We build power converters and need a forced-air heat sink for the IGBT modules of a new 400 V, 100 A unit.
The duct, cabinet frame and modules are already fixed; the heat sink must fit between them.

1. Cool six modules, each losing 250 W continuously. The fan sends 400 m³/h through the sink, with inlet air up to 40 °C. The surface under any module must stay at or below 90 °C.
2. Each module has a 122 × 62 mm base plate, held by four M5 screws on 110 × 50 mm. The screws enter the sink by 7.5 to 10 mm and are tightened to 3 N m. Each seat must be flat within 0.05 mm per 100 mm, with roughness of 10 µm at most. All six modules sit in one plane.
3. The duct is 400 mm wide and 83 mm deep, measured from the module plane. Its seals take up 1 mm either way. There is room for 280 mm along the air flow.
4. The frame has four corner lugs of 3 mm sheet, on the module plane. They take M6×14 screws with 1.6 mm washers on 376 mm across the flow by 225 mm along it, tightened to 10 N m.
5. The cooling air is dusty and damp. None of it may reach the electronics side.
6. We need an earth connection on either side of the sink, on bare metal and clear of the modules. It takes a ring lug with a 6.4 mm hole under an M6×12 screw and washer.
7. Mass is 11 kg at most, so that one fitter can lift it into the cabinet.
8. We need 2,000 a year, at 240 dollars each or less.
9. The maker will be a thermal and metalwork contractor. Such firms have milling, turning, sheet metal work, brazing, adhesive bonding, and fusion and friction stir welding. They buy in castings, forgings, plate, extrusions, stampings and surface treatment.

**Design reasoning**

## What 1,500 W asks of the air side

Six modules at 250 W make 1,500 W. With 40 °C air at the inlet and 90 °C allowed at the seats, I have 50 K to spend.

The air takes the first part: 1,500 W / (1.13 kg/m³ × 0.111 m³/s × 1,005 J/kg K) = 12 K. Spreading heat through the base should take about 6 K. That leaves some 32 K between fins and air.

The mechanical loads in service are mostly screw preloads. An M5 at 3 N m pulls about 3 / (0.2 × 0.005) = 3 kN, and an M6 at 10 N m about 8.3 kN. The sink's weight is small beside these.

## Aluminium, and how to get deep fins

The mass limit rules out copper. This shape in copper would weigh 30 kg, and a 14 mm copper base alone 12.5 kg. Aluminium 6063-T6 conducts about 200 W/m K and extrudes into thin sections.

| Construction | Result at 400 × 83 mm |
|---|---|
| Milled from solid | Slots under 4 mm wide and 69 mm deep; too slow for the price |
| Fins bonded into a grooved base | The glue costs only about 1 K, but 144,000 loose fins a year must be cut, cleaned, set and cured |
| One full-width extrusion | Needs a die circle of about 409 mm, which few presses take |
| Two half-width extrusions, joined | Die circle of about 217 mm; fins and base are one metal. **Chosen** |

The price aim decides for the last. Both halves come from one die, the second turned end for end, and there are no loose parts.

## Fin spacing: a routine die is not enough

A routine die gives 2 mm fins with a height-to-gap ratio of about 10. At 69 mm high, that is 21 fins a half and about 1.6 m² of surface. Even with the same film coefficient, the fins would stand 40 K above the air, and the seats 58 K above the inlet. That misses the target.

I therefore ask a specialist for a high-ratio die:

- There are 36 fins a half at 5.3 mm pitch. All but the innermost taper from 1.6 mm at the root to 1.4 mm at the tip.
- The gap is 3.7 to 3.9 mm, so height to mean gap is 69 / 3.8 = 18.
- Roots and tips have 0.4 mm radii, the least the die can hold.

The 72 fins give 72 × 2 × 69 × 250 mm = 2.48 m², or 2.59 m² with floors and walls. At an estimated 30 W/m² K and 77% fin efficiency, the film takes 1,500 / (30 × 2.59 × 0.77) = 25 K. The total is about 43 K.

A 4 mm outer wall on each side gives the duct seal a flat face and guards the fins.

## Joining the halves without crushing the fins

A bolted joint would need a seal against the dirty air and would hinder heat crossing between the halves. Fusion welding a seam this deep would bring in much more heat and distortion. A friction stir weld from the flat side closes the seam with solid metal and no filler.

The stir tool pushes down hard, at an estimated 20 kN under a 28 mm shoulder. If two ordinary fins beneath the seam took it alone, they would see 20,000 / (28 × 2.8) = 255 MPa, above the alloy's 170 MPa proof strength. So each half has a seam wall 4.7 to 4.8 mm thick, standing on the welding table. At their rounded tips the pair carries 20,000 / (28 × 8.6) = 83 MPa. That suits cold metal; the roots, softened by the weld's heat, still have to be worked out and proved on a trial weld.

I take 15 mm as the weld's reach. The base is extruded 15 mm thick, welded through, then faced to 14 mm.

After welding, a 6 mm channel is slit out of the two seam walls. This leaves one fin of each, 1.7 to 1.8 mm thick, and brings the sink to 73 open channels. The slit saves 0.28 kg but adds only about 1% of surface.

## Where the modules sit

Six modules side by side in one row would fit the 400 mm width. However, with even gaps the middle pair's inner screws would lie about 8 mm from the seam, in metal softened under the tool's 14 mm radius. Heat would also have to spread 64 mm along the base to reach the ends of the fins, against 39 mm sideways with two columns.

I use two columns of three instead, one three-phase bridge on each half. The columns are centred 100 mm from the seam and the seats are 75 mm apart along the flow. The nearest M5 is then 45 mm from the seam. The price is that the last module in each column gets air already warmed by two others, about 8 K.

The M6 holes lie 12 mm in from each side. The outer ones meet the frame's 376 × 225 mm pattern. The two between them on each side are earth points, 27 mm outside the modules' edges.

## Threads that do not let the air through

All holes are blind and flat-bottomed, 13 mm deep, so 1 mm of floor remains under the channels. The M5 have 10 mm of full thread, for the longest module screw. The M6 have 10.5 mm. An M6×14 enters 14 − 3 − 1.6 = 9.4 mm, but a long one under a thin washer enters 14.35 − 3 − 1.4 = 9.95 mm; with only 9.5 mm of thread it would jam in the run-out before it clamped the lug. The rest of the depth is tap run-out.

At 120 MPa in shear, the frame thread strips at about π × 6 × 9.4 × 0.7 × 120 = 15 kN, against 8.3 kN of preload. An M5 entering only 7.5 mm strips at about 10 kN, against 3 kN.

## Material and process

| Piece or stage | Material | Process | What it asks of the shape |
|---|---|---|---|
| Finned half, 2 | Aluminium 6063-T6 | Extruded, sawn to 310 mm | One section throughout; tapered fins, radiused roots and tips |
| Seam | Parent metal | Friction stir weld | Seam walls as a support; 30 mm of spare length at each end for plunge and exit |
| Flat face and threads | – | Milled, drilled and tapped in one set-up after welding | 1 mm of stock to remove weld track and bow |
| Ends and middle channel | – | Sawn and slit on a portal mill | Straight channel, open at both ends |
| Finish | – | Clear anodise, 10 µm | Flat face and holes masked, so that seats and earth points stay bare |

Only the extrusions and the anodising are bought in. Module, frame and earth screws come with the converter.

## Order of assembly

1. Saw both halves long, drill hold-down holes in the spare ends, and clean the seam faces.
2. Lay one half fins down. Turn the other end for end, slide it up wall to wall, and clamp both.
3. Weld the seam, starting and ending in the spare length.
4. Screw the pair down by its spare ends. Face it, then drill and tap.
5. Turn it over, cut both ends to 250 mm and slit the middle channel.
6. Deburr, wash, mask and anodise. Measure flatness and hole positions.

## Check against the brief

| Need | Verdict |
|---|---|
| 1. Seats at 90 °C or less | To be tested; estimate 40 + 43 = 83 °C at the warmest seat |
| 2. Module screws | Met: six patterns of 110 × 50 mm, with 10 mm of full thread |
| 2. Flatness and roughness | To be measured after the ends are cut and the channel slit, which may release stress |
| 3. Duct and length | Length met: 250 mm of 280 mm. The section is 400 × 83 mm at nominal size, but the seals take up only 1 mm either way, so each half must hold its 200 mm within 0.5 mm. Standard extrusion tolerances are wider: a closer one must be agreed, or stock added and the sides milled |
| 4. Frame | Pattern met: 376 × 225 mm. Thread length met: 10.5 mm for 9.4 mm of screw, or 9.95 mm with a long screw under a thin washer. Still to be tested at 10 N m |
| 5. No air to the electronics | To be leak tested: the blind holes leave 1 mm of metal, but the weld's root ends level with the floor of the middle slit, with no depth to spare. Facing off bow can thin the base, so its least thickness, and from that the drill depth, must be settled before release |
| 6. Earth | Met: two bare M6 points on each side, 27 mm outside the modules. An M6×12 enters at most 12.35 − 1.4 = 10.95 mm less the lug, so any lug over 0.45 mm thick keeps it within the 10.5 mm of thread |
| 7. Mass of 11 kg or less | Met: 2 × 6,820 mm² × 250 mm × 2.7 g/cm³ = 9.2 kg |
| 8. 240 dollars or less | Not costed. One die and two like halves serve it |

The weak spots are these:

- The fins need a specialist's die.
- The frame threads take nothing longer than an M6×14; an M6×16 would enter 11.4 mm and run out of thread.
- The two channels beside the outer walls are 5.7 to 5.8 mm wide and the middle one 6 mm, so they draw more than their share of air.
- I expect the portal mill to be the dearest step. The middle slit gives little cooling for its cost, so it is the first thing to drop if the price is missed.

design.py (build123d, millimetres) builds the pieces and their assembly, and ends with product, the parts list, where each made piece names the folder of its shop programs. Its other words: bodies: what moves as one, the first standing still; joins: how the copies of a body hold; order: each copy with the way it comes from, and how far; part_of: the larger machine; yearly: how many are made in a year; spec: the ratings, loads, sizes and flows of such a product.

FILE: design.py
"""IGBT heat sink: two like finned extrusions, friction stir welded edge to edge."""
from build123d import *

WIDTH = 400
LENGTH = 250  # along the air flow
HEIGHT = 83
BASE = 14
WALL = 4
HALF = WIDTH / 2

FINS = 36  # on each half
FIN_PITCH = 5.3
FIRST_FIN = 4  # from the seam to the fin's middle
FIN_TIP = 1.4
FIN_ROOT = 1.6
MIDDLE_CHANNEL = 6  # slit out of the two seam walls after welding; one fin is left of each
CORNER_R = 0.4  # the die's least radius at roots and tips

# Seats for IGBT modules 122 x 62 x 17 (sink 17): four M5 on 110 x 50
MODULE_SCREW = 5
MODULE_HOLES = (110, 50)
SEATS = 3  # one three-phase bridge on each half, clear of the weld
SEAT_PITCH = 75

# M6 for the chassis at the corners and for earth lugs between the seats, clear of the live bars
FRAME_SCREW = 6
FRAME_INSET = 12

THREAD_PITCH = {MODULE_SCREW: 0.8, FRAME_SCREW: 1}  # ISO 261 coarse
THREAD_DEPTH = {MODULE_SCREW: 10, FRAME_SCREW: 10.5}  # full thread, 1.5 d at least
DRILL_DEPTH = 13  # blind and flat-bottomed, to keep the cooling air from the electronics
CHAMFER = 0.25  # at the threads' mouths; the same break round the mounting face is cut but undrawn

SEAT_CENTRES = [(HALF / 2, (i - (SEATS - 1) / 2) * SEAT_PITCH) for i in range(SEATS)]
HOLES = {
    MODULE_SCREW: [(x + i * MODULE_HOLES[0] / 2, y + j * MODULE_HOLES[1] / 2)
                   for i in (-1, 1) for x, y in SEAT_CENTRES for j in (-1, 1)],
    FRAME_SCREW: [(HALF - FRAME_INSET, (i - SEATS / 2) * SEAT_PITCH) for i in range(SEATS + 1)],
}


def profile(face_stock=0):
    """The extruded section, with the seam at x = 0 and the mounting face at y = 0."""
    with BuildSketch() as comb:
        with Locations((0, -face_stock)):
            Rectangle(HALF, BASE + face_stock, align=Align.MIN)
        Rectangle(FIRST_FIN, HEIGHT, align=Align.MIN)  # seam wall: takes the stir tool's thrust to the table
        with Locations((HALF - WALL, BASE)):
            Rectangle(WALL, HEIGHT - BASE, align=Align.MIN)
        with Locations([(FIRST_FIN + i * FIN_PITCH, 0) for i in range(FINS)]):
            Polygon((-FIN_ROOT / 2, BASE), (FIN_ROOT / 2, BASE),
                    (FIN_TIP / 2, HEIGHT), (-FIN_TIP / 2, HEIGHT), align=None)
        fillet([v for v in comb.vertices() if v.X > 0 and v.Y > 0], CORNER_R)
    return comb.sketch


def make_finned_half():
    with BuildPart() as half:
        with BuildSketch(Plane.XZ):
            add(profile())
            with Locations((0, BASE)):
                RectangleRounded(MIDDLE_CHANNEL, HEIGHT, CORNER_R,
                                 align=(Align.CENTER, Align.MIN), mode=Mode.SUBTRACT)
        extrude(amount=LENGTH / 2, both=True)
        for screw, places in HOLES.items():
            with Locations([Location(place, (180, 0, 0)) for place in places]):
                Hole((screw - THREAD_PITCH[screw]) / 2, DRILL_DEPTH)
                CounterSinkHole(screw / 2, screw / 2 + CHAMFER, THREAD_DEPTH[screw], counter_sink_angle=90)
    return half.part


if __name__ == "__main__":
    half = make_finned_half()
    assembly = Compound(children=[
        Location((0, 0, 0)) * half,  # Finned half-1
        Location((0, 0, 0), (0, 0, 180)) * half,  # Finned half-2
    ])

SIDES = {"Finned half-1": 1, "Finned half-2": -1}
product = {
    "name": "IGBT heat sink",
    "yearly": 2000,
    "part_of": "power converter",
    "pieces": {"Finned half": {"folder": "finned_half", "finish": "aluminium",
                               "material": "aluminium 6063-T6"}},
    "bodies": {"sink": [*SIDES]},
    # A butt weld through the base from the flat side, over the two seam walls; its ends lie in stock that is cut off
    "joins": [[*SIDES, "stir"]],
    "order": [{"put": ["Finned half-1"]},  # fins down on the welding table; the second slides up to it, wall to wall
              {"put": ["Finned half-2"], "from": [-1, 0, 0], "travel": 100}],
    "spec": {
        "size": [WIDTH, LENGTH, HEIGHT], "grams": 9200,
        "watts_lost": 1500, "cooling": "AF",  # the modules' losses; the converter's fan ducts 400 m3/h through
        "volts": 400, "amps": 100, "hz": 50, "ka": 10,  # of the converter; the sink is earthed
        "mates": [[copy, "sink 17", [side * x, y, 0], [0, 0, -1]]
                  for copy, side in SIDES.items() for x, y in SEAT_CENTRES]
                 + [[copy, f"M{FRAME_SCREW}"] for copy in SIDES],
    },
}
